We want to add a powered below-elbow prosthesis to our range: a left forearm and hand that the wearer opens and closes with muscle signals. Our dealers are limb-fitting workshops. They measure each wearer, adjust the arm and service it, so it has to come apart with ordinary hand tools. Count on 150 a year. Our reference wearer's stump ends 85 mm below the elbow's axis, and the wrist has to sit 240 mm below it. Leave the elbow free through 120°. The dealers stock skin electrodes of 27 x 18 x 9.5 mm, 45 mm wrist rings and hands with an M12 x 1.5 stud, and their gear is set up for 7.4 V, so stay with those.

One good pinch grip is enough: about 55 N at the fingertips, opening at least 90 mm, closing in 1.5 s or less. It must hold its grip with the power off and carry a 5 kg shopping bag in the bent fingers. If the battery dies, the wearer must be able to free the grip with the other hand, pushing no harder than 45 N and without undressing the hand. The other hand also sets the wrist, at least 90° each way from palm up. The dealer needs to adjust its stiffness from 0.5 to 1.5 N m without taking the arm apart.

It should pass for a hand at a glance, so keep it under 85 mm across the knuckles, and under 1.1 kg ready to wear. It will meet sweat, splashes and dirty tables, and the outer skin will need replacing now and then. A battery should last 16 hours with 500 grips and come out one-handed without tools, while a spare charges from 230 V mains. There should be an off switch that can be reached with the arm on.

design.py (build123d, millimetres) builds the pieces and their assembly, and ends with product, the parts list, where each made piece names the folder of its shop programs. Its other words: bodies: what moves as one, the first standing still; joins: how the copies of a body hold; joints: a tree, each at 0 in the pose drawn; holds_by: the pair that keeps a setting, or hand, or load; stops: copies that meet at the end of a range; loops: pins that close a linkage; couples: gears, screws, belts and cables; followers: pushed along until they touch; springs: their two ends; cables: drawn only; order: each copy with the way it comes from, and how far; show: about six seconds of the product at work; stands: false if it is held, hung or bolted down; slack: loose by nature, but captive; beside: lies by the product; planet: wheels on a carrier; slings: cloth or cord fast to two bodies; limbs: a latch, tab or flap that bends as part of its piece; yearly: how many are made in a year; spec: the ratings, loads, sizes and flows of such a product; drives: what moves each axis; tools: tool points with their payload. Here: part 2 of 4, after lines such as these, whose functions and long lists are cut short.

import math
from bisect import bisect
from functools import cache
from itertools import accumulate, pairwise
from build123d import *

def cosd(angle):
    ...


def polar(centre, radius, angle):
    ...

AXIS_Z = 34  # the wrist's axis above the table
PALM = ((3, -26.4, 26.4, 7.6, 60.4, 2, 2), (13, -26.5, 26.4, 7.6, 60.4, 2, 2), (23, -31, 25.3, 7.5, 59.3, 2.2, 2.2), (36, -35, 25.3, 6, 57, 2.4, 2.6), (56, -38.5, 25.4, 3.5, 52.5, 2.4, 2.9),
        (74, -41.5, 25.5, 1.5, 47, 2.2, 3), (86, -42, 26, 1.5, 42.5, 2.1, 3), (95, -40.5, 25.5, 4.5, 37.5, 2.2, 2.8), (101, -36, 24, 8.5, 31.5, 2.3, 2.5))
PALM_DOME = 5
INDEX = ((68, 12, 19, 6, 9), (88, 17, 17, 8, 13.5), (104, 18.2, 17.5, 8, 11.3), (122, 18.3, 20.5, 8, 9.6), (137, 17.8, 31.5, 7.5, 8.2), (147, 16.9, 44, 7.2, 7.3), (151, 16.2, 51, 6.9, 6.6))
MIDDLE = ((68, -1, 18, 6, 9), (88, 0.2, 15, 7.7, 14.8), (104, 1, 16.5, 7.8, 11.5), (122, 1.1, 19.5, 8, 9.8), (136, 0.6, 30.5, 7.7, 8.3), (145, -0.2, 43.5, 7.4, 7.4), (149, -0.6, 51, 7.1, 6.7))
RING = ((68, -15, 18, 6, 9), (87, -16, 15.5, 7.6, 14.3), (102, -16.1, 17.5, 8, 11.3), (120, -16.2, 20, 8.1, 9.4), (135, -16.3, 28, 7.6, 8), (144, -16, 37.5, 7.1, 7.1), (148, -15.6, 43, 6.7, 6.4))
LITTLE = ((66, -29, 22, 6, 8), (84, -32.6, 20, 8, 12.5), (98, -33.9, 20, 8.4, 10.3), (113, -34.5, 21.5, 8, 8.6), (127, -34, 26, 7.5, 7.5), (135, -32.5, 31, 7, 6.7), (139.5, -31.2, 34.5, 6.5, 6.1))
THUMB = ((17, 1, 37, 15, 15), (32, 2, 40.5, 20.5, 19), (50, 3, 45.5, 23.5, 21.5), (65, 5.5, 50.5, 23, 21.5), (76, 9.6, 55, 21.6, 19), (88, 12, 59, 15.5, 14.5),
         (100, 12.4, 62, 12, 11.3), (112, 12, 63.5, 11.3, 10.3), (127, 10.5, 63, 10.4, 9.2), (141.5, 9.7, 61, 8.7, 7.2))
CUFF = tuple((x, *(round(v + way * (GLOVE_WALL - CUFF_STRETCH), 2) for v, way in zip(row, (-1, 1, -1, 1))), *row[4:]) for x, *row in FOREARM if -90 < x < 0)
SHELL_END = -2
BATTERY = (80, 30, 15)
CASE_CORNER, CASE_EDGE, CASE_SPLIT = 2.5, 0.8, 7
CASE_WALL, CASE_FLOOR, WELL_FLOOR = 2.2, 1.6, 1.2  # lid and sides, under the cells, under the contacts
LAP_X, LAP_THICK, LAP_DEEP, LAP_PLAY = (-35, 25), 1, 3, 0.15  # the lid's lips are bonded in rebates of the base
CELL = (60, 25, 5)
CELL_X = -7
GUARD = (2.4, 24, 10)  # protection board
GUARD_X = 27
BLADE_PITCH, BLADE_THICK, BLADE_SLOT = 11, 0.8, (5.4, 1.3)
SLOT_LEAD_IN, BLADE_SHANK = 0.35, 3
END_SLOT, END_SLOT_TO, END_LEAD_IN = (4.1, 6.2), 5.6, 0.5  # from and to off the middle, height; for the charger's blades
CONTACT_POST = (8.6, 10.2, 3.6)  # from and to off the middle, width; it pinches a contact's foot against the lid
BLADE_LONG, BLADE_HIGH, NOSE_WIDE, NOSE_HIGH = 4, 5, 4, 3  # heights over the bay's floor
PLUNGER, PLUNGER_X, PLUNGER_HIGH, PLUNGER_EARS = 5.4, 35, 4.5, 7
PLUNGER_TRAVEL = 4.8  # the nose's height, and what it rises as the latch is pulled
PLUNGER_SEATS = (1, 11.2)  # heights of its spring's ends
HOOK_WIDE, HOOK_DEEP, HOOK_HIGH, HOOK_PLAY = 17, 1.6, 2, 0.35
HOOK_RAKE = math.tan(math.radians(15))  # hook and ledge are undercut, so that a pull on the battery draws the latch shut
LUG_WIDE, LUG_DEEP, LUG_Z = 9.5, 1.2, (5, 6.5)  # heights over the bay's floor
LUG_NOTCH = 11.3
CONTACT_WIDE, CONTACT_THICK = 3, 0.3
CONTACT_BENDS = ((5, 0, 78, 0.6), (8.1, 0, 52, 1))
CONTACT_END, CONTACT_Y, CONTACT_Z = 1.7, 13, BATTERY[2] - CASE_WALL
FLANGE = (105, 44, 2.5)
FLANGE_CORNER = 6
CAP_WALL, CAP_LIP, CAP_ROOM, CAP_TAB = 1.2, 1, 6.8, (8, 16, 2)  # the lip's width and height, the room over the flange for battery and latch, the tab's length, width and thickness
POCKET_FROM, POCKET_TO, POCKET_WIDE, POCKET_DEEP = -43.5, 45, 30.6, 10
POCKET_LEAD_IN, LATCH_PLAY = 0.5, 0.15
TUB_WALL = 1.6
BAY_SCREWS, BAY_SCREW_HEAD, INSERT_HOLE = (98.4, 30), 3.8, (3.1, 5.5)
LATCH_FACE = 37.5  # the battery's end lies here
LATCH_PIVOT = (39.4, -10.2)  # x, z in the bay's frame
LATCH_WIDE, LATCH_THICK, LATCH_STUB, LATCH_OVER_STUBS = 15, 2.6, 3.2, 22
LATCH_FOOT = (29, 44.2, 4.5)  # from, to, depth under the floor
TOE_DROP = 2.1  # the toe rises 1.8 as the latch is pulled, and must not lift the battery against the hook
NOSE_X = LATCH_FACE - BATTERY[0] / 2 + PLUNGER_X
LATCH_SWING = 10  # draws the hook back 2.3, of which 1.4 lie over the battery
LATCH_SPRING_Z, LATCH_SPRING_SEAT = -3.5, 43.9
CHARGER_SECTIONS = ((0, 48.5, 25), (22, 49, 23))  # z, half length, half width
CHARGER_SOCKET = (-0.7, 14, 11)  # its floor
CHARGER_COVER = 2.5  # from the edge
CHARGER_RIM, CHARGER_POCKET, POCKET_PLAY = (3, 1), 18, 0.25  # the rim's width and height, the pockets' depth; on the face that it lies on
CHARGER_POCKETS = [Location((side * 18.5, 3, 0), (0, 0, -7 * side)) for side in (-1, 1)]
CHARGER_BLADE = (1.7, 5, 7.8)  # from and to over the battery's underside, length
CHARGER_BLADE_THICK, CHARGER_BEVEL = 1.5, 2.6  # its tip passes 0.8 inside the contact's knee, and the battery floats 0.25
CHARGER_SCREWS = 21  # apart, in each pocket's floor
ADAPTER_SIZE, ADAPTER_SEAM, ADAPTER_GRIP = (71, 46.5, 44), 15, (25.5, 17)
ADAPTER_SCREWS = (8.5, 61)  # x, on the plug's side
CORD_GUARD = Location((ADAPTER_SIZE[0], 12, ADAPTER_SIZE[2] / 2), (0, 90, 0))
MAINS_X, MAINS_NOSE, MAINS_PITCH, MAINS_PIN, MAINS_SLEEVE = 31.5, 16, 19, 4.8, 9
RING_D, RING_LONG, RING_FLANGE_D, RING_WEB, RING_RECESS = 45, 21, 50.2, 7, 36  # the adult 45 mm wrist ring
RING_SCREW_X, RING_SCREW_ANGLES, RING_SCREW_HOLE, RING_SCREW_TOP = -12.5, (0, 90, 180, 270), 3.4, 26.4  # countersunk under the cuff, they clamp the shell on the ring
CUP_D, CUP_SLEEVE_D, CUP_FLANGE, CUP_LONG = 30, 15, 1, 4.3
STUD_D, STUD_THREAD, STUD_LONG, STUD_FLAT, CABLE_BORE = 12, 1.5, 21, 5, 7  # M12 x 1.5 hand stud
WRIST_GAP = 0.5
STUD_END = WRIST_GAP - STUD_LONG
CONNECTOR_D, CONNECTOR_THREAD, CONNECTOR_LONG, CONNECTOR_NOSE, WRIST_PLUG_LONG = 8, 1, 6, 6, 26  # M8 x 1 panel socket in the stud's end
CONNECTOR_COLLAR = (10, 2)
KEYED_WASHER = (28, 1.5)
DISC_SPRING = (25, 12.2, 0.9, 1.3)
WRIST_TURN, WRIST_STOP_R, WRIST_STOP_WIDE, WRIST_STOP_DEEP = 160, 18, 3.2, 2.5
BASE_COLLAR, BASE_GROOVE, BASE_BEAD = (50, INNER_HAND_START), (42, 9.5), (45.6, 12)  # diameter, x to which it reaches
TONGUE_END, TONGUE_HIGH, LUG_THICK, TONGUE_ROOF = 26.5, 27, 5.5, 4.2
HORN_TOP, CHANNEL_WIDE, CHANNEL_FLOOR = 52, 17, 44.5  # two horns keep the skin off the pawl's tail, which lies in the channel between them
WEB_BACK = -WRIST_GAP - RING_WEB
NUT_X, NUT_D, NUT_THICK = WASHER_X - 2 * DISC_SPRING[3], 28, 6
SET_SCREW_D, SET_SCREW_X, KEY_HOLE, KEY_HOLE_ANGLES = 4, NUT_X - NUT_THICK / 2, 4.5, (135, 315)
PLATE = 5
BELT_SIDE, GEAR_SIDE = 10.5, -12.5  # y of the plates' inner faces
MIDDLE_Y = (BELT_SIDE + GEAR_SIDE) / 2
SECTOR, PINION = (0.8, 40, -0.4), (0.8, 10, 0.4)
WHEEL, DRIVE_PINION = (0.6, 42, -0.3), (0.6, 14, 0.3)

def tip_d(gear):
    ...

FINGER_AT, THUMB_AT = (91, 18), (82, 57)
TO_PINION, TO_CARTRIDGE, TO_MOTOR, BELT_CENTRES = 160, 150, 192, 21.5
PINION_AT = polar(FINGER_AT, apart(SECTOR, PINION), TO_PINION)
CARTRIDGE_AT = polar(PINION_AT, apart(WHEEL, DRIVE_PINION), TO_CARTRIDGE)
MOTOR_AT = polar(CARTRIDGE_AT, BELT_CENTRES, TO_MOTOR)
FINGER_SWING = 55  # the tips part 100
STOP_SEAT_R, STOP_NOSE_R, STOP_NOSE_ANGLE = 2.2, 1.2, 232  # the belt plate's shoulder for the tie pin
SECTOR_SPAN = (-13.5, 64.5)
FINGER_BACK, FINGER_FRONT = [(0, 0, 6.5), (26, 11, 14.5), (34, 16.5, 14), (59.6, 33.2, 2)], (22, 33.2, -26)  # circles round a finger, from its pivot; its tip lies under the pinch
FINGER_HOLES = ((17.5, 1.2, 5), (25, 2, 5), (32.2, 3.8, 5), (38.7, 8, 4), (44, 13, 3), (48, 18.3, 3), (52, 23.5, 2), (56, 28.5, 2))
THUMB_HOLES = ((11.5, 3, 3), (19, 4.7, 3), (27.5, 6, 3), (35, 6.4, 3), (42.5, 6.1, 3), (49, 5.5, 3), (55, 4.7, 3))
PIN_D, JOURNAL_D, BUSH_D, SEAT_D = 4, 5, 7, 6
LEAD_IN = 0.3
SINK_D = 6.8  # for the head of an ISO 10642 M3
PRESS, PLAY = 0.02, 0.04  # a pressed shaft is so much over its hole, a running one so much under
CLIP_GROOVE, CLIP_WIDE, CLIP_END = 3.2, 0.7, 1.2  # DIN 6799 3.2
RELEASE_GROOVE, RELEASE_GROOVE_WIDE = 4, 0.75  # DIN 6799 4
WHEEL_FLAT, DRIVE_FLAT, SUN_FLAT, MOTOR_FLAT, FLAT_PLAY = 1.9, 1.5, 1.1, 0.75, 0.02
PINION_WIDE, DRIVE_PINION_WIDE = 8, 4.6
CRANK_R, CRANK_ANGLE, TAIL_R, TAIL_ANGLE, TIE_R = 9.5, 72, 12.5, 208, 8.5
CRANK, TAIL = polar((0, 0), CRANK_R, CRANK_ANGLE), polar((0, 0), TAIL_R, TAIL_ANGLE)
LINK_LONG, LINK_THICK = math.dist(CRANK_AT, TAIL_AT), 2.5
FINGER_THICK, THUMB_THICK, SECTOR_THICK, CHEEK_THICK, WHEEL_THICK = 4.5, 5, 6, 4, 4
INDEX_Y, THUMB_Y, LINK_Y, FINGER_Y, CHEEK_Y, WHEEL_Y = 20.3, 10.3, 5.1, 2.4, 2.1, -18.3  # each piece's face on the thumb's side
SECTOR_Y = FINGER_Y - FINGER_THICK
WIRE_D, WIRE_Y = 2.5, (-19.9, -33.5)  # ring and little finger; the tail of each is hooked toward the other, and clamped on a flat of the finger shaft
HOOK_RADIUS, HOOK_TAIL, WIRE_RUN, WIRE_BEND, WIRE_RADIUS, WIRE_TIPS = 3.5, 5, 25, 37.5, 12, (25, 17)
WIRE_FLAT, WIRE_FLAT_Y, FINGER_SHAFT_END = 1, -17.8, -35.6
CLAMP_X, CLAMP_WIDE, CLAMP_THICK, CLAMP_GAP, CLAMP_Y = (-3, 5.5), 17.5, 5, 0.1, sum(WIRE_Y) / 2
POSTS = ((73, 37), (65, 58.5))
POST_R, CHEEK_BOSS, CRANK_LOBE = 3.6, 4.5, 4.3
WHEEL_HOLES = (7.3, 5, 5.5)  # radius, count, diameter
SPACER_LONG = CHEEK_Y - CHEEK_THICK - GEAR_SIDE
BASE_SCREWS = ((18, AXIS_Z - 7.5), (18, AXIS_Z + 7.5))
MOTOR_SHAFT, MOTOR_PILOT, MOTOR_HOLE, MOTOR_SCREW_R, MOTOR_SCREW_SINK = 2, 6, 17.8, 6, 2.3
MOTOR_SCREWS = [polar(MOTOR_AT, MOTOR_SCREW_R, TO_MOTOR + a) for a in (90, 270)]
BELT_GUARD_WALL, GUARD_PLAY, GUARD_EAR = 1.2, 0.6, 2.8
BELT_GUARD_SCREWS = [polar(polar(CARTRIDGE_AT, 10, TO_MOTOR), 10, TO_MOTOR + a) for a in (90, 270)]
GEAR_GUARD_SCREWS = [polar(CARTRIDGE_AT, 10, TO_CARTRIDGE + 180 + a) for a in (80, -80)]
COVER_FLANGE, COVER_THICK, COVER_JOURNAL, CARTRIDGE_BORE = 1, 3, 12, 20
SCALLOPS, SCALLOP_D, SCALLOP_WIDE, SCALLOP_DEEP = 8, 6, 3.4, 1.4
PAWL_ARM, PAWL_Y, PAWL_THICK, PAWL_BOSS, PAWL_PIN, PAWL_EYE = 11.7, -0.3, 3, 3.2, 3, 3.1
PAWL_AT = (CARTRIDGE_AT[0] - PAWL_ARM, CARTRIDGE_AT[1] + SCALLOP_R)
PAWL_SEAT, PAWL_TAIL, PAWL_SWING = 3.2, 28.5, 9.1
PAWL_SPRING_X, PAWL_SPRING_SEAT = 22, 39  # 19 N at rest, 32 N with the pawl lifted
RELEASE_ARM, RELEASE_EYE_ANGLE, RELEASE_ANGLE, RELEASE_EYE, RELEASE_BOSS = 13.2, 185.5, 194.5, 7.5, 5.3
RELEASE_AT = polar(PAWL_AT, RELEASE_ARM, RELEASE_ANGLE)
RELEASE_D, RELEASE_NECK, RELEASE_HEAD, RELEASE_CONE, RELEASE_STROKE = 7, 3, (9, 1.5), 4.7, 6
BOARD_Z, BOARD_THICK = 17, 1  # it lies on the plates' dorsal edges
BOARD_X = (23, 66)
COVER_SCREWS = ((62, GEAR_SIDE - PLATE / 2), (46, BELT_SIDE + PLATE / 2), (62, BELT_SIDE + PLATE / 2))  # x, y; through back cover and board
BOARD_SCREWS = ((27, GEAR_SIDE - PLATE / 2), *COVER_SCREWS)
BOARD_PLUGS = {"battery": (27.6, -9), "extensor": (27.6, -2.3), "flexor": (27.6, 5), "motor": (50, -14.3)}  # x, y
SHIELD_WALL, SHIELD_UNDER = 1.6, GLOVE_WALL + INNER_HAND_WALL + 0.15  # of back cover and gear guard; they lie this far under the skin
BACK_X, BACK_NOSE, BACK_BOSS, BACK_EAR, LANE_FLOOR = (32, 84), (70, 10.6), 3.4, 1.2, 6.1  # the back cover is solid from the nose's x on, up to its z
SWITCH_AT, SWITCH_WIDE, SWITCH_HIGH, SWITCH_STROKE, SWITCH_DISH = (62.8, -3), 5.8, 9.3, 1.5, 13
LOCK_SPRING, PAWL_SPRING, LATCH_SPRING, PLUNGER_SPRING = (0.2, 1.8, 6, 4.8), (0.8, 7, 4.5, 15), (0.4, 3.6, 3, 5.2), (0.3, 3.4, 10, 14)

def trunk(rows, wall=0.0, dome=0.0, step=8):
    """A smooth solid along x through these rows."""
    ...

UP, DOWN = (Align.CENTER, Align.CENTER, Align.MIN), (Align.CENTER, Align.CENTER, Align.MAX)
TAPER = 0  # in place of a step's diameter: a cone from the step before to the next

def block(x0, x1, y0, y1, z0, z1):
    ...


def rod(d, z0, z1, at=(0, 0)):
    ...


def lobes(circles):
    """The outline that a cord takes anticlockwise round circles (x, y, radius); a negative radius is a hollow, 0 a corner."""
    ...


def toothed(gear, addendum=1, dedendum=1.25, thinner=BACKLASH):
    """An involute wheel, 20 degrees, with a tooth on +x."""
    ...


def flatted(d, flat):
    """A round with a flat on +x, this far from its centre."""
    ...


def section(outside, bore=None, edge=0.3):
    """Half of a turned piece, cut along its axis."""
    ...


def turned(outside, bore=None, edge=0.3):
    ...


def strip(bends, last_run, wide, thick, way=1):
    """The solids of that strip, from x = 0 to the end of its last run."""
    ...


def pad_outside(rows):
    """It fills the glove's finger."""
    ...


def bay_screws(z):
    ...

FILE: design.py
# ---------------------------------------------------------------- battery bay
def across(d, long, at):
    """A round that lies along y, centred on the point x, z."""
    return Solid.make_cylinder(d / 2, long, Plane((at[0], -long / 2, at[1]), z_dir=(0, 1, 0)))


def make_bay_tub():
    middle, long = (POCKET_FROM + POCKET_TO) / 2, POCKET_TO - POCKET_FROM
    with BuildPart() as tub:
        with BuildSketch():
            RectangleRounded(*FLANGE[:2], FLANGE_CORNER)
        extrude(amount=CAP_LIP - FLANGE[2])
        fillet(tub.edges().group_by(Axis.Z)[-1], 1)
        with BuildSketch(Plane.XY.offset(CAP_LIP - FLANGE[2])):  # set back for the cap's lip
            RectangleRounded(*(size - 2 * CAP_LIP for size in FLANGE[:2]), FLANGE_CORNER - CAP_LIP)
        extrude(amount=-CAP_LIP)
        with BuildSketch():
            with Locations((middle, 0)):
                RectangleRounded(long + 2 * TUB_WALL, POCKET_WIDE + 2 * TUB_WALL, 2 + TUB_WALL)
        extrude(amount=-POCKET_DEEP - TUB_WALL)
        add(across(LATCH_STUB + 3.2, LATCH_OVER_STUBS + 4, LATCH_PIVOT))  # under the stubs' seats
        with BuildSketch():
            with Locations((middle, 0)):
                RectangleRounded(long, POCKET_WIDE, 2)
        extrude(amount=-POCKET_DEEP, mode=Mode.SUBTRACT)
        chamfer(tub.faces().sort_by(Axis.Z)[-1].inner_wires()[0].edges(), POCKET_LEAD_IN)
        add(block(POCKET_FROM, LATCH_FACE - BATTERY[0] + LUG_DEEP, -LUG_WIDE / 2, LUG_WIDE / 2, *(z - POCKET_DEEP for z in LUG_Z)))
        add([block(POCKET_FROM, POCKET_FROM + 1.2, -LUG_WIDE / 2, LUG_WIDE / 2, -15, -POCKET_DEEP),  # slit under the lug
             block(LATCH_FOOT[0] - 0.6, POCKET_TO, -LATCH_WIDE / 2 - LATCH_PLAY, LATCH_WIDE / 2 + LATCH_PLAY, -15, -POCKET_DEEP),
             across(LATCH_STUB + 0.3, LATCH_OVER_STUBS + 0.6, LATCH_PIVOT)], mode=Mode.SUBTRACT)
        with Locations(*bay_screws(0)):
            CounterSinkHole(1.2, BAY_SCREW_HEAD / 2 + 0.1, FLANGE[2] + 1, 90)
    return tub.part


def make_bay_cap():
    """Keeps splashes off battery and latch. Its lip hooks under the tub's flange, and a finger peels it off by the tab at its wrist end."""
    with BuildPart() as cap:
        with BuildSketch(Plane.XY.offset(-FLANGE[2])):
            RectangleRounded(*(size + 2 * CAP_WALL for size in FLANGE[:2]), FLANGE_CORNER + CAP_WALL)
        extrude(amount=FLANGE[2] + CAP_ROOM + CAP_WALL)
        fillet(cap.edges().group_by(Axis.Z)[-1], 2)
        with BuildSketch():
            with Locations((FLANGE[0] / 2, 0)):
                RectangleRounded(2 * (CAP_WALL + CAP_TAB[0]), CAP_TAB[1], 4)
        extrude(amount=CAP_TAB[2])
        for start, end, inset in ((-FLANGE[2], CAP_LIP - FLANGE[2], CAP_LIP), (CAP_LIP - FLANGE[2], CAP_ROOM, 0)):
            with BuildSketch(Plane.XY.offset(start)):
                RectangleRounded(*(size - 2 * inset for size in FLANGE[:2]), FLANGE_CORNER - inset)
            extrude(amount=end - start, mode=Mode.SUBTRACT)
    return cap.part


def make_latch():
    front, back, top, floor = LATCH_FACE, LATCH_FACE + LATCH_THICK, BATTERY[2] - POCKET_DEEP, -POCKET_DEEP
    toe, heel, sole = *LATCH_FOOT[:2], floor - LATCH_FOOT[2]
    beak, catch = front - HOOK_DEEP + 0.2, top - HOOK_HIGH + HOOK_PLAY
    barb = catch - (front - beak) * HOOK_RAKE
    with BuildPart() as latch:
        with BuildSketch(Plane.XZ):
            Polygon((toe, sole), (heel, sole), (heel, floor), (back, floor), (back, top), (front, top), (front, floor - TOE_DROP), (toe, floor - TOE_DROP), align=None)
        extrude(amount=LATCH_WIDE / 2, both=True)
        with BuildSketch(Plane.XZ):  # hook, with a lead-in for the battery's edge
            Polygon((back, top + 1), (front + 0.2, top + 1), (beak, barb + 0.4), (beak, barb), (front, catch), (back, catch), align=None)
        extrude(amount=HOOK_WIDE / 2 - 0.3, both=True)
        with BuildSketch(Plane.XY.offset(floor - TOE_DROP)):  # centring nose
            with Locations((NOSE_X, 0)):
                RectangleRounded(NOSE_WIDE, NOSE_WIDE, 0.8)
        extrude(amount=TOE_DROP + NOSE_HIGH)
        chamfer([e for e in latch.edges() if abs(e.center().Z - floor - NOSE_HIGH) < 0.01 and e.center().X < front - 1], 0.5)
        add(across(LATCH_STUB, LATCH_OVER_STUBS, LATCH_PIVOT))
        with Locations([(NOSE_X, y * BLADE_PITCH / 2, floor) for y in (-1, 1)]):
            Box(BLADE_SHANK + 0.1, BLADE_THICK + 0.1, LATCH_FOOT[2], align=DOWN, mode=Mode.SUBTRACT)
    return latch.part


def make_contact_blade():
    """Its shoulders stand on the latch's foot and take the battery's push; its eye takes the lead."""
    half, shank, end = BLADE_LONG / 2, BLADE_SHANK / 2, -LATCH_FOOT[2] - 3.2
    side_line = [(shank, end), (shank, -TOE_DROP), (half, -TOE_DROP), (half, BLADE_HIGH - 0.8), (half - 0.8, BLADE_HIGH)]
    with BuildPart() as blade:
        with BuildSketch():
            Polygon(*side_line, *((-x, y) for x, y in side_line[::-1]), align=None)
            with Locations((0, end + 1.5)):
                Circle(0.6, mode=Mode.SUBTRACT)
        extrude(amount=BLADE_THICK)
    return blade.part


def make_latch_insert():
    """Traps the latch's stubs, seats its spring and stops it both ways."""
    stop = LATCH_PIVOT[0] + (LATCH_FACE + LATCH_THICK - LATCH_PIVOT[0]) / cosd(LATCH_SWING) - LATCH_PIVOT[1] * math.tan(math.radians(LATCH_SWING))
    with BuildPart() as insert:
        with BuildSketch():
            with Locations((POCKET_TO - 10.1, 0)):
                RectangleRounded(20, POCKET_WIDE - 0.2, 2)
        extrude(amount=-POCKET_DEEP)
        add([block(0, LATCH_FACE + 0.2, -20, 20, -20, 1), block(0, stop, -HOOK_WIDE / 2, HOOK_WIDE / 2, -20, 1),
             block(0, LATCH_PIVOT[0] + LATCH_STUB / 2 + 0.15, -LATCH_OVER_STUBS / 2 - 0.3, LATCH_OVER_STUBS / 2 + 0.3, -20, LATCH_PIVOT[1] + LATCH_STUB / 2 + 0.15)], mode=Mode.SUBTRACT)
        with BuildSketch(Plane.YZ.offset(LATCH_SPRING_SEAT)):
            with Locations((0, LATCH_SPRING_Z)):
                Circle(LATCH_SPRING[1] / 2 + 0.25)
        extrude(amount=-5, mode=Mode.SUBTRACT)
    return insert.part


def coil(spring, fitted):
    with BuildPart() as tube:
        Cylinder(spring[1] / 2, fitted, align=UP)
        Cylinder(spring[1] / 2 - spring[0], fitted, align=UP, mode=Mode.SUBTRACT)
    return tube.part


def make_latch_spring():
    return coil(LATCH_SPRING, LATCH_SPRING_SEAT - LATCH_FACE - LATCH_THICK)


# ---------------------------------------------------------------- battery
def case_half(z0, z1):
    """What both halves share: outside, seam, cell room and the wells of plunger and contacts."""
    long, wide, high = BATTERY
    with BuildPart() as half:
        with BuildSketch(Plane.XY.offset(z0)):
            RectangleRounded(long, wide, CASE_CORNER)
        extrude(amount=z1 - z0)
        rims = half.edges().group_by(Axis.Z)
        fillet(rims[-1 if z0 else 0], CASE_EDGE)
        chamfer(half.edges().group_by(Axis.Z)[0 if z0 else -1], 0.3)
        add([block(CELL_X - CELL[0] / 2 - 0.1, GUARD_X + GUARD[0] / 2, CASE_WALL - wide / 2, wide / 2 - CASE_WALL, CASE_FLOOR, high - CASE_WALL),
             block(PLUNGER_X - PLUNGER_EARS / 2 - 0.2, PLUNGER_X + PLUNGER_EARS / 2 + 0.2, -PLUNGER / 2, PLUNGER / 2, PLUNGER_HIGH - 1, PLUNGER_HIGH + PLUNGER_TRAVEL)], mode=Mode.SUBTRACT)
        for side in (-1, 1):
            well, lid_well, channel = (sorted((side * a, side * b)) for a, b in ((END_SLOT[0], CONTACT_POST[0]), (END_SLOT[0], CONTACT_Y + 0.2), (CONTACT_Y - 4, CONTACT_Y - 0.2)))
            add([block(PLUNGER_X - 3.2, PLUNGER_X + 3.2, *well, WELL_FLOOR, CASE_SPLIT), block(PLUNGER_X - 2, PLUNGER_X + 2, *lid_well, CASE_SPLIT, CONTACT_Z),
                 block(GUARD_X, PLUNGER_X, *channel, CASE_SPLIT, CONTACT_Z)], mode=Mode.SUBTRACT)
    return half.part


def laps(play=0.0):
    """The lid's lips; with play, their rebates."""
    inner = BATTERY[1] / 2 - CASE_WALL
    return [block(LAP_X[0] - play, LAP_X[1] + play, *sorted((side * inner, side * (inner + LAP_THICK + play))), CASE_SPLIT - LAP_DEEP - play, CASE_SPLIT) for side in (-1, 1)]


def make_battery_base():
    end = -BATTERY[0] / 2
    with BuildPart() as base:
        add(case_half(0, CASE_SPLIT))
        with BuildSketch():
            with Locations((PLUNGER_X, 0)):
                Rectangle(PLUNGER, PLUNGER)
                with GridLocations(0, BLADE_PITCH, 1, 2):
                    Rectangle(*BLADE_SLOT)
        extrude(amount=PLUNGER_HIGH, mode=Mode.SUBTRACT)
        with BuildSketch():  # the slots' lead-ins
            with Locations([(PLUNGER_X, y * BLADE_PITCH / 2) for y in (-1, 1)]):
                Rectangle(*(size + 2 * SLOT_LEAD_IN for size in BLADE_SLOT))
        extrude(amount=SLOT_LEAD_IN, taper=45, mode=Mode.SUBTRACT)
        for grown, deep, taper in ((0, -end - PLUNGER_X, 0), (END_LEAD_IN, END_LEAD_IN, 45)):  # the charger's blades reach the same contacts through the end
            with BuildSketch(Plane.YZ.offset(-end).reverse()):
                with Locations([(y * sum(END_SLOT) / 2, -(WELL_FLOOR + END_SLOT_TO) / 2) for y in (-1, 1)]):
                    Rectangle(END_SLOT[1] - END_SLOT[0] + 2 * grown, END_SLOT_TO - WELL_FLOOR + 2 * grown)
            extrude(amount=deep, taper=taper, mode=Mode.SUBTRACT)
        with BuildSketch(Plane.XY.offset(CASE_SPLIT)):
            with Locations([(PLUNGER_X, y * sum(CONTACT_POST[:2]) / 2) for y in (-1, 1)]):
                Rectangle(CONTACT_POST[2], CONTACT_POST[1] - CONTACT_POST[0])
        extrude(amount=CONTACT_Z - CONTACT_THICK - CASE_SPLIT)
        add(laps(LAP_PLAY), mode=Mode.SUBTRACT)
        with BuildSketch():  # label field
            RectangleRounded(32, 18, 1.5)
        extrude(amount=0.2, mode=Mode.SUBTRACT)
        add(block(end, end + LUG_DEEP + 0.1, -LUG_NOTCH / 2, LUG_NOTCH / 2, LUG_Z[0] - HOOK_PLAY, CASE_SPLIT), mode=Mode.SUBTRACT)  # takes the bay's lug
    return base.part


def make_battery_lid():
    """Tough and flame-retardant. A knock of 100 N strains it to about half of what it bears, and it stays clear of the cells."""
    long, wide, high = BATTERY
    with BuildPart() as lid:
        add(case_half(CASE_SPLIT, high))
        add(laps())
        with BuildSketch(Plane.XZ):  # ledge for the latch's hook
            Polygon((long / 2, high - HOOK_HIGH), (long / 2, high), (long / 2 - HOOK_DEEP, high), (long / 2 - HOOK_DEEP, high - HOOK_HIGH - HOOK_DEEP * HOOK_RAKE), align=None)
        extrude(amount=HOOK_WIDE / 2, both=True, mode=Mode.SUBTRACT)
        add(rod(PLUNGER_SPRING[1] + 0.5, CASE_SPLIT, PLUNGER_SEATS[1], (PLUNGER_X, 0)), mode=Mode.SUBTRACT)
    return lid.part


def make_plunger():
    with BuildPart() as plunger:
        Box(PLUNGER - 0.5, PLUNGER - 0.5, PLUNGER_HIGH, align=UP)
        with Locations((0, 0, PLUNGER_HIGH)):
            Box(PLUNGER_EARS, PLUNGER - 0.5, 1, align=DOWN)
            Hole(PLUNGER_SPRING[1] / 2 + 0.1, PLUNGER_HIGH - PLUNGER_SEATS[0])
    return plunger.part


def make_plunger_spring():
    return coil(PLUNGER_SPRING, PLUNGER_SEATS[1] - PLUNGER_SEATS[0])


def make_battery_contact():
    """Its knee stands 0.5 in the way of the bay's or the charger's blade, and presses on it with about 1.3 N once the battery is in."""
    with BuildPart() as contact:
        add(strip(CONTACT_BENDS, CONTACT_END, CONTACT_WIDE, CONTACT_THICK))
    return contact.part


def make_cell():
    with BuildPart() as cell:
        Box(*CELL, align=UP)
        fillet(cell.edges().filter_by(Axis.X), 1.2)
    return cell.part


def make_protection_board():
    with BuildPart() as guard:
        Box(*GUARD, align=UP)
    return guard.part


# ---------------------------------------------------------------- charger and mains adapter
def sunk_screw():
    """What a sunk pan head leaves of its well, and its cross recess. The face lies at z = 0."""
    with BuildPart() as well:
        Cylinder(3, 1.5, align=DOWN)
        with Locations((0, 0, -1.5)):
            Cone(2.5, 1.9, 1.1, align=UP, mode=Mode.SUBTRACT)
        for turn in (0, 90):
            Box(2.6, 0.6, 1.3, rotation=(0, 0, turn), align=DOWN)
    return well.part


def make_charger():
    """It lies on its face."""
    with BuildPart() as charger:
        for z, half_long, half_wide in CHARGER_SECTIONS:
            with BuildSketch(Plane.XY.offset(z)):
                Ellipse(half_long, half_wide)
        loft()
        fillet(charger.edges().filter_by(GeomType.LINE, reverse=True).group_by(Axis.Z)[-1], 2)
        with BuildSketch():  # the face lies inside a rim
            Ellipse(*(half - CHARGER_RIM[0] for half in CHARGER_SECTIONS[0][1:]))
        extrude(amount=CHARGER_RIM[1], mode=Mode.SUBTRACT)
        with BuildSketch():  # each battery stands in a pocket on its contact end
            with Locations(CHARGER_POCKETS):
                RectangleRounded(BATTERY[1] + 2 * POCKET_PLAY, BATTERY[2] + 2 * POCKET_PLAY, CASE_EDGE)
        extrude(amount=CHARGER_POCKET, mode=Mode.SUBTRACT)
        add([pocket * Location((x * CHARGER_SCREWS / 2, 0, CHARGER_POCKET), (180, 0, 0)) * sunk_screw() for pocket in CHARGER_POCKETS for x in (-1, 1)], mode=Mode.SUBTRACT)
        with BuildSketch(Plane.XY.offset(CHARGER_RIM[1])):  # two lamps and a name field
            with Locations((0, -13)):
                Ellipse(8, 3)
                with GridLocations(28, 0, 2, 1):
                    Circle(2)
        extrude(amount=0.5, mode=Mode.SUBTRACT)
        with BuildSketch(Plane.XY.offset(CHARGER_SECTIONS[-1][0])):  # seam round the bottom cover
            Ellipse(*(half - CHARGER_COVER for half in CHARGER_SECTIONS[-1][1:]))
            Ellipse(*(half - CHARGER_COVER - 0.7 for half in CHARGER_SECTIONS[-1][1:]), mode=Mode.SUBTRACT)
        extrude(amount=-1, mode=Mode.SUBTRACT)
        with BuildSketch(Plane.XZ.offset(-CHARGER_SOCKET[1])):  # for a 5.5 x 2.1 DC plug
            with Locations((CHARGER_SOCKET[0], CHARGER_SOCKET[2])):
                Circle(4.2)
                Circle(1, mode=Mode.SUBTRACT)
        extrude(amount=-15, mode=Mode.SUBTRACT)
    return charger.part


def make_charger_blade():
    """Stands on the pocket's floor; its bevel lifts the battery's contact."""
    low, high, long = CHARGER_BLADE
    half = CHARGER_BLADE_THICK / 2
    with BuildPart() as blade:
        with BuildSketch(Plane.XZ):
            Polygon((-half, 0), (-half, -long), (0.2 - half, -long), (half, CHARGER_BEVEL - long), (half, 0), align=None)
        extrude(amount=(high - low) / 2, both=True)
    return blade.part


def adapter_case(inset=0.0):
    long, wide, high = ADAPTER_SIZE
    with BuildPart() as case:
        extrude(lobes([(4, 4, 4 - inset), (long - 5, 5, 5 - inset), (long - 20, wide - 20, 20 - inset), (7, wide - 7, 7 - inset)]).moved(Pos(0, 0, inset)), high - 2 * inset, dir=(0, 0, 1))
        rims = case.edges().group_by(Axis.Z)
        fillet(rims[0] + rims[-1], 3 - inset)
    return case.part


def make_adapter():
    long, wide, high = ADAPTER_SIZE
    with BuildPart() as adapter:
        add(adapter_case())
        add(block(-1, long + 1, ADAPTER_SEAM - 0.3, ADAPTER_SEAM + 0.3, -1, high + 1), mode=Mode.SUBTRACT)
        add(adapter_case(0.5))
        add(adapter_case(2), mode=Mode.SUBTRACT)
        add([Location((x, 0, high / 2), (90, 0, 0)) * sunk_screw() for x in ADAPTER_SCREWS], mode=Mode.SUBTRACT)
        for face, way in ((high, 1), (0, -1)):  # ribbed finger grips
            with BuildSketch(Plane.XY.offset(face)):
                with Locations(ADAPTER_GRIP):
                    RectangleRounded(24, 14, 4)
            extrude(amount=-0.6 * way, mode=Mode.SUBTRACT)
            with BuildSketch(Plane.XY.offset(face)):
                with Locations(ADAPTER_GRIP):
                    with GridLocations(2.4, 0, 9, 1):
                        SlotOverall(11.5, 1.2, rotation=90)
            extrude(amount=-0.7 * way)
        with BuildSketch(Plane.XZ):  # CEE 7/17 plug
            with Locations((MAINS_X, high / 2)):
                Circle(18)
                Rectangle(32, 40, mode=Mode.INTERSECT)
        extrude(amount=MAINS_NOSE)
        add([block(MAINS_X - 0.3, MAINS_X + 0.3, -MAINS_NOSE, 0, z - 0.5, z + 0.5) for z in (high / 2 - 18, high / 2 + 18)], mode=Mode.SUBTRACT)  # the plug's seam
        with BuildSketch(Plane.XZ.offset(MAINS_NOSE)):
            with Locations((MAINS_X, high / 2)):
                with GridLocations(0, MAINS_PITCH, 1, 2):
                    Circle(MAINS_PIN / 2)
        extrude(amount=MAINS_SLEEVE)
        steps = [(8.5 - 0.5 * k - 1.6 * (k % 2), 3 + 1.7 * k) for k in range(9)]  # ribbed cord guard
        add(CORD_GUARD * turned((-1, *steps), edge=0))
    return adapter.part


def make_mains_pin():
    with BuildPart() as pin:
        Cylinder(MAINS_PIN / 2, 9, align=UP)
        fillet(pin.edges().group_by(Axis.Z)[-1], 1.5)
    return pin.part


def make_dc_plug():
    with BuildPart() as plug:
        with BuildSketch(Plane.XZ):
            Polygon((0, 0), (4.2, 0), (4.75, 1), (4.75, 20), (3.4, 21.5), (2.2, 35.5), (0, 35.5), align=None)
        revolve(axis=Axis.Z)
        for z in (24, 27, 30, 33):  # grooves of the kink guard
            add(rod(9, z, z + 1).cut(rod(5.4 - (z - 24) / 6, z, z + 1)), mode=Mode.SUBTRACT)
    return plug.part


def make_dc_barrel():
    """5.5 x 2.1 DC plug."""
    return turned((-11, (5.5, 0)), (-11, (2.1, 0)))


# ---------------------------------------------------------------- wrist: z is the arm's axis, x points to the back of the hand
WRIST_RING = (-RING_LONG, (RING_D, SHELL_END), (RING_FLANGE_D, 0)), (-RING_LONG, (RING_RECESS, WEB_BACK), (CUP_SLEEVE_D, -WRIST_GAP), (CUP_D + 0.4, 0))
FRICTION_CUP = (0, (CUP_D, CUP_FLANGE), (CUP_SLEEVE_D + 3 * PRESS, CUP_LONG)), (0, (STUD_D + 0.15, CUP_LONG))  # its flange is clamped, so the press need only hold it for fitting
STUD_FLAT_TO, BASE_THREAD = WEB_BACK - CUP_FLANGE + 0.5, 6.5


def stop_track():
    with BuildSketch() as track:
        SlotArc(Edge.make_three_point_arc(*(polar((0, 0), WRIST_STOP_R, a) for a in (0.3 - WRIST_TURN, 0, WRIST_TURN - 0.3))), WRIST_STOP_WIDE)
    return track.face()


def radial(z, angle):
    return Rot(0, 0, angle) * Location((0, 0, z), (0, 90, 0))


def ring_holes():
    """z, angle and diameter of the threads and of the holes for the key."""
    return [(RING_SCREW_X, angle, 3) for angle in RING_SCREW_ANGLES] + [(SET_SCREW_X, angle, KEY_HOLE) for angle in KEY_HOLE_ANGLES]


def make_wrist_ring():
    with BuildPart() as ring:
        revolve(section(*WRIST_RING, 0.4), Axis.Z)
        extrude(stop_track(), WRIST_STOP_DEEP, dir=(0, 0, -1), mode=Mode.SUBTRACT)
        add([radial(z, angle) * rod(d, RING_RECESS / 2 - 1, RING_D) for z, angle, d in ring_holes()], mode=Mode.SUBTRACT)
    return ring.part


def make_friction_cup():
    return turned(*FRICTION_CUP)


def make_wrist_socket():
    """z is 0 at the stud's end. It is potted, and seals the bore."""
    d, long = CONNECTOR_COLLAR
    with BuildPart() as socket:
        revolve(section((-long, (d, 0), (CONNECTOR_D, CONNECTOR_LONG))), Axis.Z)
        extrude(flatted(CONNECTOR_NOSE, 2.4).moved(Pos(0, 0, -long)), CONNECTOR_NOSE, dir=(0, 0, 1), mode=Mode.SUBTRACT)
    return socket.part


def make_wrist_plug():
    d, long = CONNECTOR_COLLAR
    with BuildPart() as plug:
        revolve(section((-WRIST_PLUG_LONG, (7, 6 - WRIST_PLUG_LONG), (d - 1, -long - 7), (d, -long))), Axis.Z)
        extrude(flatted(CONNECTOR_NOSE, 2.4).moved(Pos(0, 0, -long)), CONNECTOR_NOSE, dir=(0, 0, 1))
    return plug.part


def make_keyed_washer():
    with BuildPart() as washer:
        Cylinder(KEYED_WASHER[0] / 2, KEYED_WASHER[1], align=UP)
        with BuildSketch():
            Circle(STUD_D / 2 + 0.1)
            Rectangle(2 * STUD_FLAT + 0.1, 2 * STUD_D, mode=Mode.INTERSECT)
        extrude(amount=KEYED_WASHER[1], mode=Mode.SUBTRACT)
    return washer.part


def make_wrist_nut():
    """M12 x 1.5, locked by its set screw."""
    with BuildPart() as nut:
        revolve(section((0, (NUT_D, NUT_THICK))), Axis.Z)
        Hole(STUD_D / 2)
        add(radial(NUT_THICK / 2, KEY_HOLE_ANGLES[0]) * rod(SET_SCREW_D, 0, NUT_D), mode=Mode.SUBTRACT)
    return nut.part


def make_disc_spring():
    outside, inside, thick, high = DISC_SPRING
    with BuildPart() as spring:
        with BuildSketch(Plane.XZ):
            Polygon((inside / 2, 0), (outside / 2, high - thick), (outside / 2, high), (inside / 2, thick), align=None)
        revolve(axis=Axis.Z)
    return spring.part


def tapped(d, depth, place):
    """The room of a blind thread that starts at this place and runs along its -z, with the drill's run-out."""
    pitch = {2: 0.4, 3: 0.5}[d]
    return [place * rod(d, -depth, 0), place * rod(d - pitch, -depth - 3 * pitch, 0)]

def base_blank():
    """The base as it leaves the lathe."""
    tongue_d = math.ceil(2 * math.hypot(HORN_TOP - AXIS_Z, GEAR_SIDE))
    return (STUD_END, (STUD_D, WRIST_GAP), BASE_COLLAR, BASE_GROOVE, BASE_BEAD, (tongue_d, TONGUE_END)), (STUD_END, (CABLE_BORE, TONGUE_END))


def tongue_plan():
    """The tongue between the frame plates. The leads leave through its slot, and the pawl's tail lies in its channel."""
    with BuildSketch() as plan:
        with Locations((TONGUE_HIGH / 2, MIDDLE_Y)):
            RectangleRounded(TONGUE_HIGH / 2 + HORN_TOP - AXIS_Z, BELT_SIDE - GEAR_SIDE, 1, align=(Align.MAX, Align.CENTER))
        with Locations((15 - TONGUE_ROOF, MIDDLE_Y)):
            RectangleRounded(30, BELT_SIDE - GEAR_SIDE - 2 * LUG_THICK, 3.5, mode=Mode.SUBTRACT)
        with Locations((AXIS_Z - CHANNEL_FLOOR - 10, MIDDLE_Y)):
            RectangleRounded(20, CHANNEL_WIDE, 3.5, mode=Mode.SUBTRACT)
    return plan.sketch


def base_threads():
    """Where the frame's screws enter the tongue, and which way."""
    return [((AXIS_Z - z, y, x), (0, way, 0)) for x, z in BASE_SCREWS for y, way in ((BELT_SIDE, -1), (GEAR_SIDE, 1))]


def make_hand_base():
    outside, bore = base_blank()
    with BuildPart() as base:
        revolve(section(outside[:-1], (bore[0], (CABLE_BORE, BASE_BEAD[1])), 0.4), Axis.Z)
        extrude(tongue_plan().moved(Pos(0, 0, BASE_BEAD[1])), TONGUE_END - BASE_BEAD[1], dir=(0, 0, 1))
        add([block(*sorted((way * STUD_FLAT, way * STUD_D)), -STUD_D, STUD_D, STUD_END, STUD_FLAT_TO) for way in (-1, 1)], mode=Mode.SUBTRACT)  # key the washer
        add([rod(CONNECTOR_D, STUD_END, STUD_END + CONNECTOR_LONG + 1.5), rod(3 - PRESS, 0, BASE_BEAD[1], (WRIST_STOP_R, 0)),
             Location((AXIS_Z - CHANNEL_FLOOR, PAWL_Y, PAWL_SPRING_X), (0, 90, 0)) * rod(PAWL_SPRING[1] + 0.4, 0, CHANNEL_FLOOR - PAWL_SPRING_SEAT)], mode=Mode.SUBTRACT)
        for at, way in base_threads():
            add(tapped(3, BASE_THREAD, Location(at, (90 * way[1], 0, 0))), mode=Mode.SUBTRACT)
    return base.part


# ---------------------------------------------------------------- hand frame: x and y are the hand's x and z, z runs from the thumb's side across the palm
def plate_plan(front, shoulder=()):
    """A frame plate: tongue, board seat and knuckle, then its own front and palm edge."""
    rear = BASE_BEAD[1] + 2.2
    return lobes([(rear, 22.5, 2), (BOARD_X[0] + 1, BOARD_Z + 3, 3), (BOARD_X[1] + 1, BOARD_Z - 10, -10), *shoulder, (*FINGER_AT, 6.2), *front, (rear, 45, 2)])


def belt_plate_plan():
    """The tie pin meets the shoulder under the knuckle when the hand is wide open, and the rising current stops the motor."""
    seat = polar(polar(FINGER_AT, TIE_R, -FINGER_SWING), STOP_SEAT_R - PIN_D / 2, 90 - FINGER_SWING)
    shoulder = (*polar(seat, STOP_SEAT_R + STOP_NOSE_R + 0.05, STOP_NOSE_ANGLE), STOP_NOSE_R), (*seat, -STOP_SEAT_R)
    return plate_plan([(112, 42, -25), (*THUMB_AT, 5.5), (*POSTS[1], 4.6), (36, 78, -30)], shoulder)


def gear_plate_plan():
    return plate_plan([(*POSTS[0], 4.6), (*PAWL_AT, 3.6)])


PLATE_FITS = [(*FINGER_AT, BUSH_D), (*PINION_AT, BUSH_D), (*PAWL_AT, PAWL_PIN - PRESS)]
BELT_PLATE_FITS, GEAR_PLATE_FITS = [(*THUMB_AT, JOURNAL_D), (*MOTOR_AT, MOTOR_PILOT)], [(*RELEASE_AT, RELEASE_D)]
BOARD_THREAD = 4.8


def frame_plate(plan, outer, y, screws, fits, holes):
    """outer: z of the face that looks outward; y: where the plate's middle lies in the hand. The seats have their lead-ins on the inner face."""
    outside, inside = (Location((0, 0, z), (0 if z else 180, 0, 0)) for z in (outer, PLATE - outer))
    with BuildPart() as plate:
        extrude(plan, PLATE, dir=(0, 0, 1))
        for *at, d in (*PLATE_FITS, (*CARTRIDGE_AT, COVER_JOURNAL), *fits):
            with Locations(Pos(*at) * inside):
                CounterSinkHole(d / 2, d / 2 + LEAD_IN, PLATE, 90)
        add([rod(d, 0, PLATE, at) for at, d in holes], mode=Mode.SUBTRACT)
        with Locations([Pos(*at) * outside for at in screws]):
            CounterSinkHole(1.7, SINK_D / 2, PLATE, 90)
        for x in (x for x, middle in BOARD_SCREWS if middle == y):
            add(tapped(2, BOARD_THREAD, Location((x, BOARD_Z, PLATE / 2), (90, 0, 0))), mode=Mode.SUBTRACT)
    return plate.part


def make_belt_plate():
    with BuildPart() as plate:
        add(frame_plate(belt_plate_plan(), 0, BELT_SIDE + PLATE / 2, BASE_SCREWS + POSTS, BELT_PLATE_FITS,
                        [*((at, 2.2) for at in MOTOR_SCREWS), *((at, 2) for at in BELT_GUARD_SCREWS), (RELEASE_AT, RELEASE_NECK + 0.1)]))
        add([rod(4.2, 0, MOTOR_SCREW_SINK, at) for at in MOTOR_SCREWS], mode=Mode.SUBTRACT)
    return plate.part


def make_gear_plate():
    return frame_plate(gear_plate_plan(), PLATE, GEAR_SIDE - PLATE / 2, BASE_SCREWS + POSTS[:1], GEAR_PLATE_FITS, [(MOTOR_AT, MOTOR_HOLE), *((at, 2) for at in GEAR_GUARD_SCREWS)])


def cheek_plan():
    return lobes([(*POSTS[0], POST_R + 0.5), (*THUMB_AT, CHEEK_BOSS + 0.5), (*POSTS[1], POST_R + 0.5)])


def make_thumb_cheek():
    """Bears the thumb pin's inner end, on two posts."""
    with BuildPart() as cheek:
        extrude(cheek_plan(), CHEEK_THICK, dir=(0, 0, 1))
        add([rod(2 * CHEEK_BOSS, CHEEK_Y - LINK_Y, 0, THUMB_AT), *(rod(2 * POST_R, CHEEK_Y - BELT_SIDE, 0, at) for at in POSTS)])
        add([rod(PIN_D, -20, 20, THUMB_AT), *(rod(3, -20, 20, at) for at in POSTS)], mode=Mode.SUBTRACT)
    return cheek.part


SPACER, SHORT_SPACER = (((0, (6, long)), (0, (3.2, long))) for long in (SPACER_LONG, BELT_SIDE - PAWL_Y - PAWL_THICK / 2 - 0.1))


def make_spacer():
    return turned(*SPACER)


def make_short_spacer():
    return turned(*SHORT_SPACER)


PAWL_RELEASE = polar((0, 0), RELEASE_ARM, RELEASE_EYE_ANGLE)


def pawl_plan():
    """Its nose holds the cartridge's housing, its tail lies on the spring, and the release pin passes through its eye."""
    nose, top = SCALLOP_D / 2 - 0.05, PAWL_SEAT + 2
    return lobes([(0, 0, PAWL_BOSS), (*polar((PAWL_ARM, 0), nose + 2.35, 205), -2.3), (PAWL_ARM, 0, nose), (-22, top - 6, 6),
                  (1 - PAWL_TAIL, top - 1, 1), (-PAWL_TAIL, PAWL_SEAT, 0), (-20.3, PAWL_SEAT - 2.1, -2.1), (*PAWL_RELEASE, RELEASE_BOSS)])


def make_pawl():
    with BuildPart() as pawl:
        add(lever(pawl_plan(), PAWL_THICK, [], [(0, 0, PAWL_EYE)]))
        with Locations((*PAWL_RELEASE, PAWL_THICK)):
            CounterSinkHole(RELEASE_EYE / 2, RELEASE_EYE / 2 + LEAD_IN, PAWL_THICK, 90)
    return pawl.part


def make_pawl_spring():
    return coil(PAWL_SPRING, PAWL_AT[1] + PAWL_SEAT - PAWL_SPRING_SEAT)


CONE_FROM, HEAD_FROM = PAWL_THICK / 2 - PAWL_Y, PLATE - GEAR_SIDE + RELEASE_STROKE
RELEASE_PIN = (2 - BELT_SIDE - PLATE, (RELEASE_NECK - PLAY, CONE_FROM), (TAPER, CONE_FROM + RELEASE_CONE), (RELEASE_D - PLAY, -GEAR_SIDE - RELEASE_GROOVE_WIDE), (RELEASE_GROOVE, -GEAR_SIDE),
               (RELEASE_D - PLAY, HEAD_FROM), (RELEASE_HEAD[0], HEAD_FROM + RELEASE_HEAD[1]))


def make_release_pin():
    """Its head stands free under the heel of the hand. Pushed home with about 37 N, it frees the grip and stays so; a push on its tip, from the thumb's side, sets the pawl again."""
    return turned(RELEASE_PIN)


def board_plan():
    """The board lies parts down, so its y is the hand's -y."""
    near, far = -BELT_SIDE - PLATE, PLATE - GEAR_SIDE
    return [(BOARD_X[0], near + 7.5), (BOARD_X[0] + 13, near), (BOARD_X[1], near), (BOARD_X[1], far), (BOARD_X[0], far)]


def make_control_board():
    with BuildPart() as board:
        with BuildSketch():
            Polygon(*board_plan(), align=None)
            with Locations([(x, -y) for x, y in BOARD_SCREWS]):
                Circle(1.1, mode=Mode.SUBTRACT)
        extrude(amount=BOARD_THICK)
    return board.part


def under_skin(deeper=0.0):
    return trunk(CUFF + PALM, SHIELD_UNDER + deeper, PALM_DOME, 5)


def sector_lane():
    """The room that the sector's teeth sweep."""
    with BuildPart() as lane:
        add(across(tip_d(SECTOR) + 2 * GUARD_PLAY, 60, FINGER_AT))
        add(block(*BACK_X, SECTOR_Y - SECTOR_THICK - GUARD_PLAY, SECTOR_Y + GUARD_PLAY, LANE_FLOOR, BOARD_Z), mode=Mode.INTERSECT)
    return lane.part


def dish(wider, floor):
    return Solid.make_cone(SWITCH_DISH / 2 + wider + 0.6 * floor, SWITCH_DISH / 2 + wider, floor, Plane((*SWITCH_AT, 0)))


def make_back_cover():
    """Bears the back of the hand, and keeps the skin off board, switch and sector. Its walls stand on the board over the plates' edges, and its nose lies against those edges."""
    (x0, x1), (y0, y1), top = BACK_X, (GEAR_SIDE - PLATE + 0.2, BELT_SIDE + PLATE), BOARD_Z - BOARD_THICK
    floor, plug_x = top - SWITCH_HIGH + SWITCH_STROKE, BOARD_PLUGS["motor"][0]
    with BuildPart() as room:
        add(under_skin(SHIELD_WALL))
        add(block(x0 - 1, BACK_NOSE[0], y0 + SHIELD_WALL, y1 - SHIELD_WALL, 0, top + 1), mode=Mode.INTERSECT)
        add([dish(SHIELD_WALL, floor + SHIELD_WALL), *(rod(2 * BACK_BOSS, 0, top + 1, at) for at in COVER_SCREWS)], mode=Mode.SUBTRACT)
    with BuildPart() as cover:
        add(under_skin())
        add(block(x0, x1, y0, y1, 0, top), mode=Mode.INTERSECT)
        add(room.part, mode=Mode.SUBTRACT)
        add([dish(0, floor), sector_lane(), block(BOARD_X[1] + 1, x1, GEAR_SIDE, BELT_SIDE, BACK_NOSE[1], top)], mode=Mode.SUBTRACT)
        for y, plan in ((y1, belt_plate_plan()), (GEAR_SIDE, gear_plate_plan())):
            extrude(side(y, (0, -0.2)) * plan, PLATE, dir=(0, -1, 0), mode=Mode.SUBTRACT)
        with BuildSketch():
            with Locations(SWITCH_AT):
                Rectangle(SWITCH_WIDE + 0.8, SWITCH_WIDE + 0.8)
        extrude(amount=top, mode=Mode.SUBTRACT)
        with BuildSketch():  # the screws' heads lie in niches
            with Locations([(x, y + math.copysign(2, y)) for x, y in COVER_SCREWS]):
                SlotCenterToCenter(4, 4.4, rotation=90)
        extrude(amount=top - BACK_EAR, mode=Mode.SUBTRACT)
        add([rod(2.4, 0, top, at) for at in COVER_SCREWS], mode=Mode.SUBTRACT)
        add(block(plug_x - 5, plug_x + 5, y0, GEAR_SIDE, top - 4, top), mode=Mode.SUBTRACT)  # for the motor's plug
    return cover.part


# ---------------------------------------------------------------- digits
def finger_plan(crank=False):
    return lobes([*FINGER_BACK, FINGER_FRONT, *([(11.2, 10.8, -4), (*CRANK, CRANK_LOBE)] if crank else [])])


def thumb_plan():
    return lobes([(*TAIL, 4.2), (38, -78, -80), (60, 4, 2.6), (33, -69, 80), (0, 0, 6)])


def finger_fits(crank):
    """x, y and diameter of a finger's reamed holes."""
    return [(0, 0, SEAT_D if crank else PIN_D), (TIE_R, 0, PIN_D - PRESS), *([(*CRANK, PIN_D)] if crank else [])]


THUMB_FITS = [(0, 0, BUSH_D), (*TAIL, PIN_D - PRESS)]
LINK_FITS = [(x, 0, PIN_D + 0.03) for x in (0, LINK_LONG)]


def lever(plan, thick, fits, holes=()):
    """A flat piece with reamed holes (x, y, diameter), which have a lead-in on the thumb's side, and drilled ones."""
    with BuildPart() as piece:
        extrude(plan, thick, dir=(0, 0, 1))
        for x, y, d in fits:
            with Locations(Location((x, y, 0), (180, 0, 0))):
                CounterSinkHole(d / 2, d / 2 + LEAD_IN, thick, 90)
        for x, y, d in holes:
            add(rod(d, 0, thick, (x, y)), mode=Mode.SUBTRACT)
    return piece.part


def make_index_finger():
    return lever(finger_plan(), FINGER_THICK, finger_fits(False), FINGER_HOLES)


def make_middle_finger():
    return lever(finger_plan(True), FINGER_THICK, finger_fits(True), FINGER_HOLES)


def make_thumb():
    return lever(thumb_plan(), THUMB_THICK, THUMB_FITS, THUMB_HOLES)


def link_plan():
    return lobes([(0, 0, 3.6), (LINK_LONG / 2, -82.2, -80), (LINK_LONG, 0, 3.6), (LINK_LONG / 2, 82.2, -80)])


def make_link():
    return lever(link_plan(), LINK_THICK, LINK_FITS)


def finger_wire(tip, way):
    """way: 1 if its hooked tail points along +z, -1 if along -z."""
    with BuildPart() as wire:
        with BuildLine():
            Line((0, 0, way * HOOK_TAIL), (0, 0, way * HOOK_RADIUS))
            TangentArc((0, 0, way * HOOK_RADIUS), (HOOK_RADIUS, 0, 0), tangent=(0, 0, -way))
            run = Line((HOOK_RADIUS, 0), (WIRE_RUN, 0))
            bend = JernArc(run @ 1, run % 1, WIRE_RADIUS, WIRE_BEND)
            PolarLine(bend @ 1, tip, WIRE_BEND)
        with BuildSketch(Plane.XY.offset(way * HOOK_TAIL)):
            Circle(WIRE_D / 2)
        sweep()
    return wire.part


def make_ring_wire():
    return finger_wire(WIRE_TIPS[0], 1)


def make_little_wire():
    return finger_wire(WIRE_TIPS[1], -1)


def clamp_plan():
    with BuildSketch() as plan:
        with Locations((sum(CLAMP_X) / 2, 0)):
            RectangleRounded(CLAMP_X[1] - CLAMP_X[0], CLAMP_WIDE, 0.5)
    return plan.face()


def clamp_groove():
    """Both hooks lie in it; it runs out beyond the clamp's front."""
    half, span = WIRE_D / 2 + 0.05, WIRE_Y[0] - WIRE_Y[1]
    with BuildSketch() as groove:
        with Locations((15, 0)):
            RectangleRounded(30 + 2 * half, span + 2 * half, HOOK_RADIUS + half)
            RectangleRounded(30 - 2 * half, span - 2 * half, HOOK_RADIUS - half, mode=Mode.SUBTRACT)
        Rectangle(2 * CLAMP_X[1] + 6, 2 * span, mode=Mode.INTERSECT)
    return groove.face()


def make_wire_clamp():
    """Its groove is shallower than the wires, so that its screw squeezes them on the shaft's flat."""
    with BuildPart() as clamp:
        extrude(clamp_plan(), CLAMP_THICK)
        extrude(clamp_groove(), WIRE_D - CLAMP_GAP, mode=Mode.SUBTRACT)
        add(rod(2.7, 0, CLAMP_THICK), mode=Mode.SUBTRACT)
    return clamp.part


def side(y, at=(0, 0), turn=0.0):
    """The place of a piece that lies across the palm, with its z = 0 at this y."""
    return Location((at[0], y, at[1]), (90, 0, 0)) * Rot(0, 0, turn)


WIRE_AT = polar(FINGER_AT, WIRE_FLAT + WIRE_D / 2, 90)
CORES = {INDEX: (side(INDEX_Y, FINGER_AT), make_index_finger), MIDDLE: (side(FINGER_Y, FINGER_AT), make_middle_finger), THUMB: (side(THUMB_Y, THUMB_AT), make_thumb),
         RING: (side(WIRE_Y[0], WIRE_AT), make_ring_wire), LITTLE: (side(WIRE_Y[1], WIRE_AT), make_little_wire)}


def core_of(rows):
    place, make = CORES[rows]
    return place * make()


def pad(rows):
    """Silicone that is moulded over a digit's core and keys in its holes."""
    with BuildPart() as rubber:
        add(pad_outside(rows))
        add(core_of(rows), mode=Mode.SUBTRACT)
    return rubber.part


def make_index_pad():
    return pad(INDEX)


def make_middle_pad():
    return pad(MIDDLE)


def make_ring_pad():
    return pad(RING)


def make_little_pad():
    return pad(LITTLE)


def make_thumb_pad():
    return pad(THUMB)


# ---------------------------------------------------------------- shafts and gears. Steps: the z at which they start, then diameter and the z to which it reaches
FINGER_SHAFT = (0, (PIN_D + PRESS, FINGER_THICK), (JOURNAL_D - PLAY, INDEX_Y - BELT_SIDE + 0.1), (SEAT_D - 0.1, INDEX_Y - FINGER_Y), (SEAT_D + PRESS, INDEX_Y - SECTOR_Y + SECTOR_THICK),
                (8, INDEX_Y - GEAR_SIDE - 0.1), (JOURNAL_D - PLAY, INDEX_Y - FINGER_SHAFT_END))
THUMB_PIN = (0, (JOURNAL_D + PRESS, PLATE), (JOURNAL_D - PLAY, BELT_SIDE + PLATE - LINK_Y), (PIN_D + PRESS, BELT_SIDE + PLATE - CHEEK_Y + CHEEK_THICK))
CRANK_PIN = (-1, (6, 0), (PIN_D - 0.01, LINK_THICK + 0.4), (PIN_D + PRESS, LINK_Y + 0.2 - SECTOR_Y + SECTOR_THICK))
PINION_Y, END_PLAY = BELT_SIDE + PLATE - 0.1, 0.2
PINION_FROM, WHEEL_FROM = PINION_Y - SECTOR_Y - (PINION_WIDE - SECTOR_THICK) / 2, PINION_Y - WHEEL_Y


def clipped(d, z):
    """A shaft's end from z on, with the groove of its clip."""
    return (d, z + 0.05), (CLIP_GROOVE, z + 0.05 + CLIP_WIDE), (d, z + 0.05 + CLIP_WIDE + CLIP_END)


PINION_SHAFT = (0, (JOURNAL_D - PLAY, PINION_Y - BELT_SIDE + END_PLAY / 2), (6.2, PINION_FROM), (tip_d(PINION), PINION_FROM + PINION_WIDE), (6.2, PINION_Y - GEAR_SIDE - END_PLAY / 2),
                *clipped(JOURNAL_D - PLAY, WHEEL_FROM + WHEEL_THICK))


def make_finger_shaft():
    with BuildPart() as shaft:
        revolve(section(FINGER_SHAFT), Axis.Z)
        add([flat(WIRE_FLAT, INDEX_Y - WIRE_FLAT_Y, 60), radial(INDEX_Y - CLAMP_Y, 0) * rod(2.5, -JOURNAL_D, JOURNAL_D)], mode=Mode.SUBTRACT)  # M2.5
    return shaft.part


def make_thumb_pin():
    return turned(THUMB_PIN)


def make_crank_pin():
    return turned(CRANK_PIN)


def gaps(gear, z0, z1):
    """What a hob takes from a blank."""
    ring = Face(Wire.make_circle(tip_d(gear) / 2 + 1), [toothed(gear, addendum=1.05).outer_wire()])
    return Solid.extrude(ring.moved(Pos(0, 0, z0)), (0, 0, z1 - z0))


def flat(distance, z0, z1):
    return block(distance, 10, -10, 10, z0, z1)


SECTOR_PIN = polar((0, 0), CRANK_R, CRANK_ANGLE - TO_PINION)
SECTOR_FITS = [(0, 0, SEAT_D), (*SECTOR_PIN, PIN_D)]


def sector_plan():
    tip = tip_d(SECTOR) / 2
    first, middle, last = (polar((0, 0), r, a) for r, a in ((tip, SECTOR_SPAN[0]), (1.5 * tip, sum(SECTOR_SPAN) / 2), (tip, SECTOR_SPAN[1])))
    with BuildSketch() as plan:
        add(lobes([(*first, 0), (*middle, 0), (*last, 0), (0, 0, 6), (*SECTOR_PIN, CRANK_LOBE)]))
        Circle(tip - 0.001, mode=Mode.INTERSECT)
    return plan.face()


def make_sector():
    with BuildPart() as sector:
        add(lever(sector_plan(), SECTOR_THICK, SECTOR_FITS))
        add(gaps(SECTOR, 0, SECTOR_THICK), mode=Mode.SUBTRACT)
    return sector.part


def make_pinion_shaft():
    with BuildPart() as shaft:
        revolve(section(PINION_SHAFT), Axis.Z)
        add([gaps(PINION, PINION_FROM, PINION_FROM + PINION_WIDE), flat(WHEEL_FLAT - FLAT_PLAY, WHEEL_FROM, 60)], mode=Mode.SUBTRACT)
    return shaft.part


def spur(gear, wide, bore):
    with BuildPart() as wheel:
        extrude(toothed(gear), wide, dir=(0, 0, 1))
        extrude(bore, wide, dir=(0, 0, 1), mode=Mode.SUBTRACT)
    return wheel.part


def make_wheel():
    with BuildPart() as wheel:
        add(spur(WHEEL, WHEEL_THICK, flatted(JOURNAL_D, WHEEL_FLAT)))
        with PolarLocations(*WHEEL_HOLES[:2]):
            Hole(WHEEL_HOLES[2] / 2)
    return wheel.part


def make_drive_pinion():
    return spur(DRIVE_PINION, DRIVE_PINION_WIDE, flatted(PIN_D, DRIVE_FLAT))


def round_gears(grown):
    with BuildSketch(Plane(side(GEAR_SIDE - PLATE))) as plan:
        for at, gear in ((PINION_AT, WHEEL), (CARTRIDGE_AT, DRIVE_PINION)):
            with Locations(at):
                Circle(tip_d(gear) / 2 + grown)
    return plan.sketch
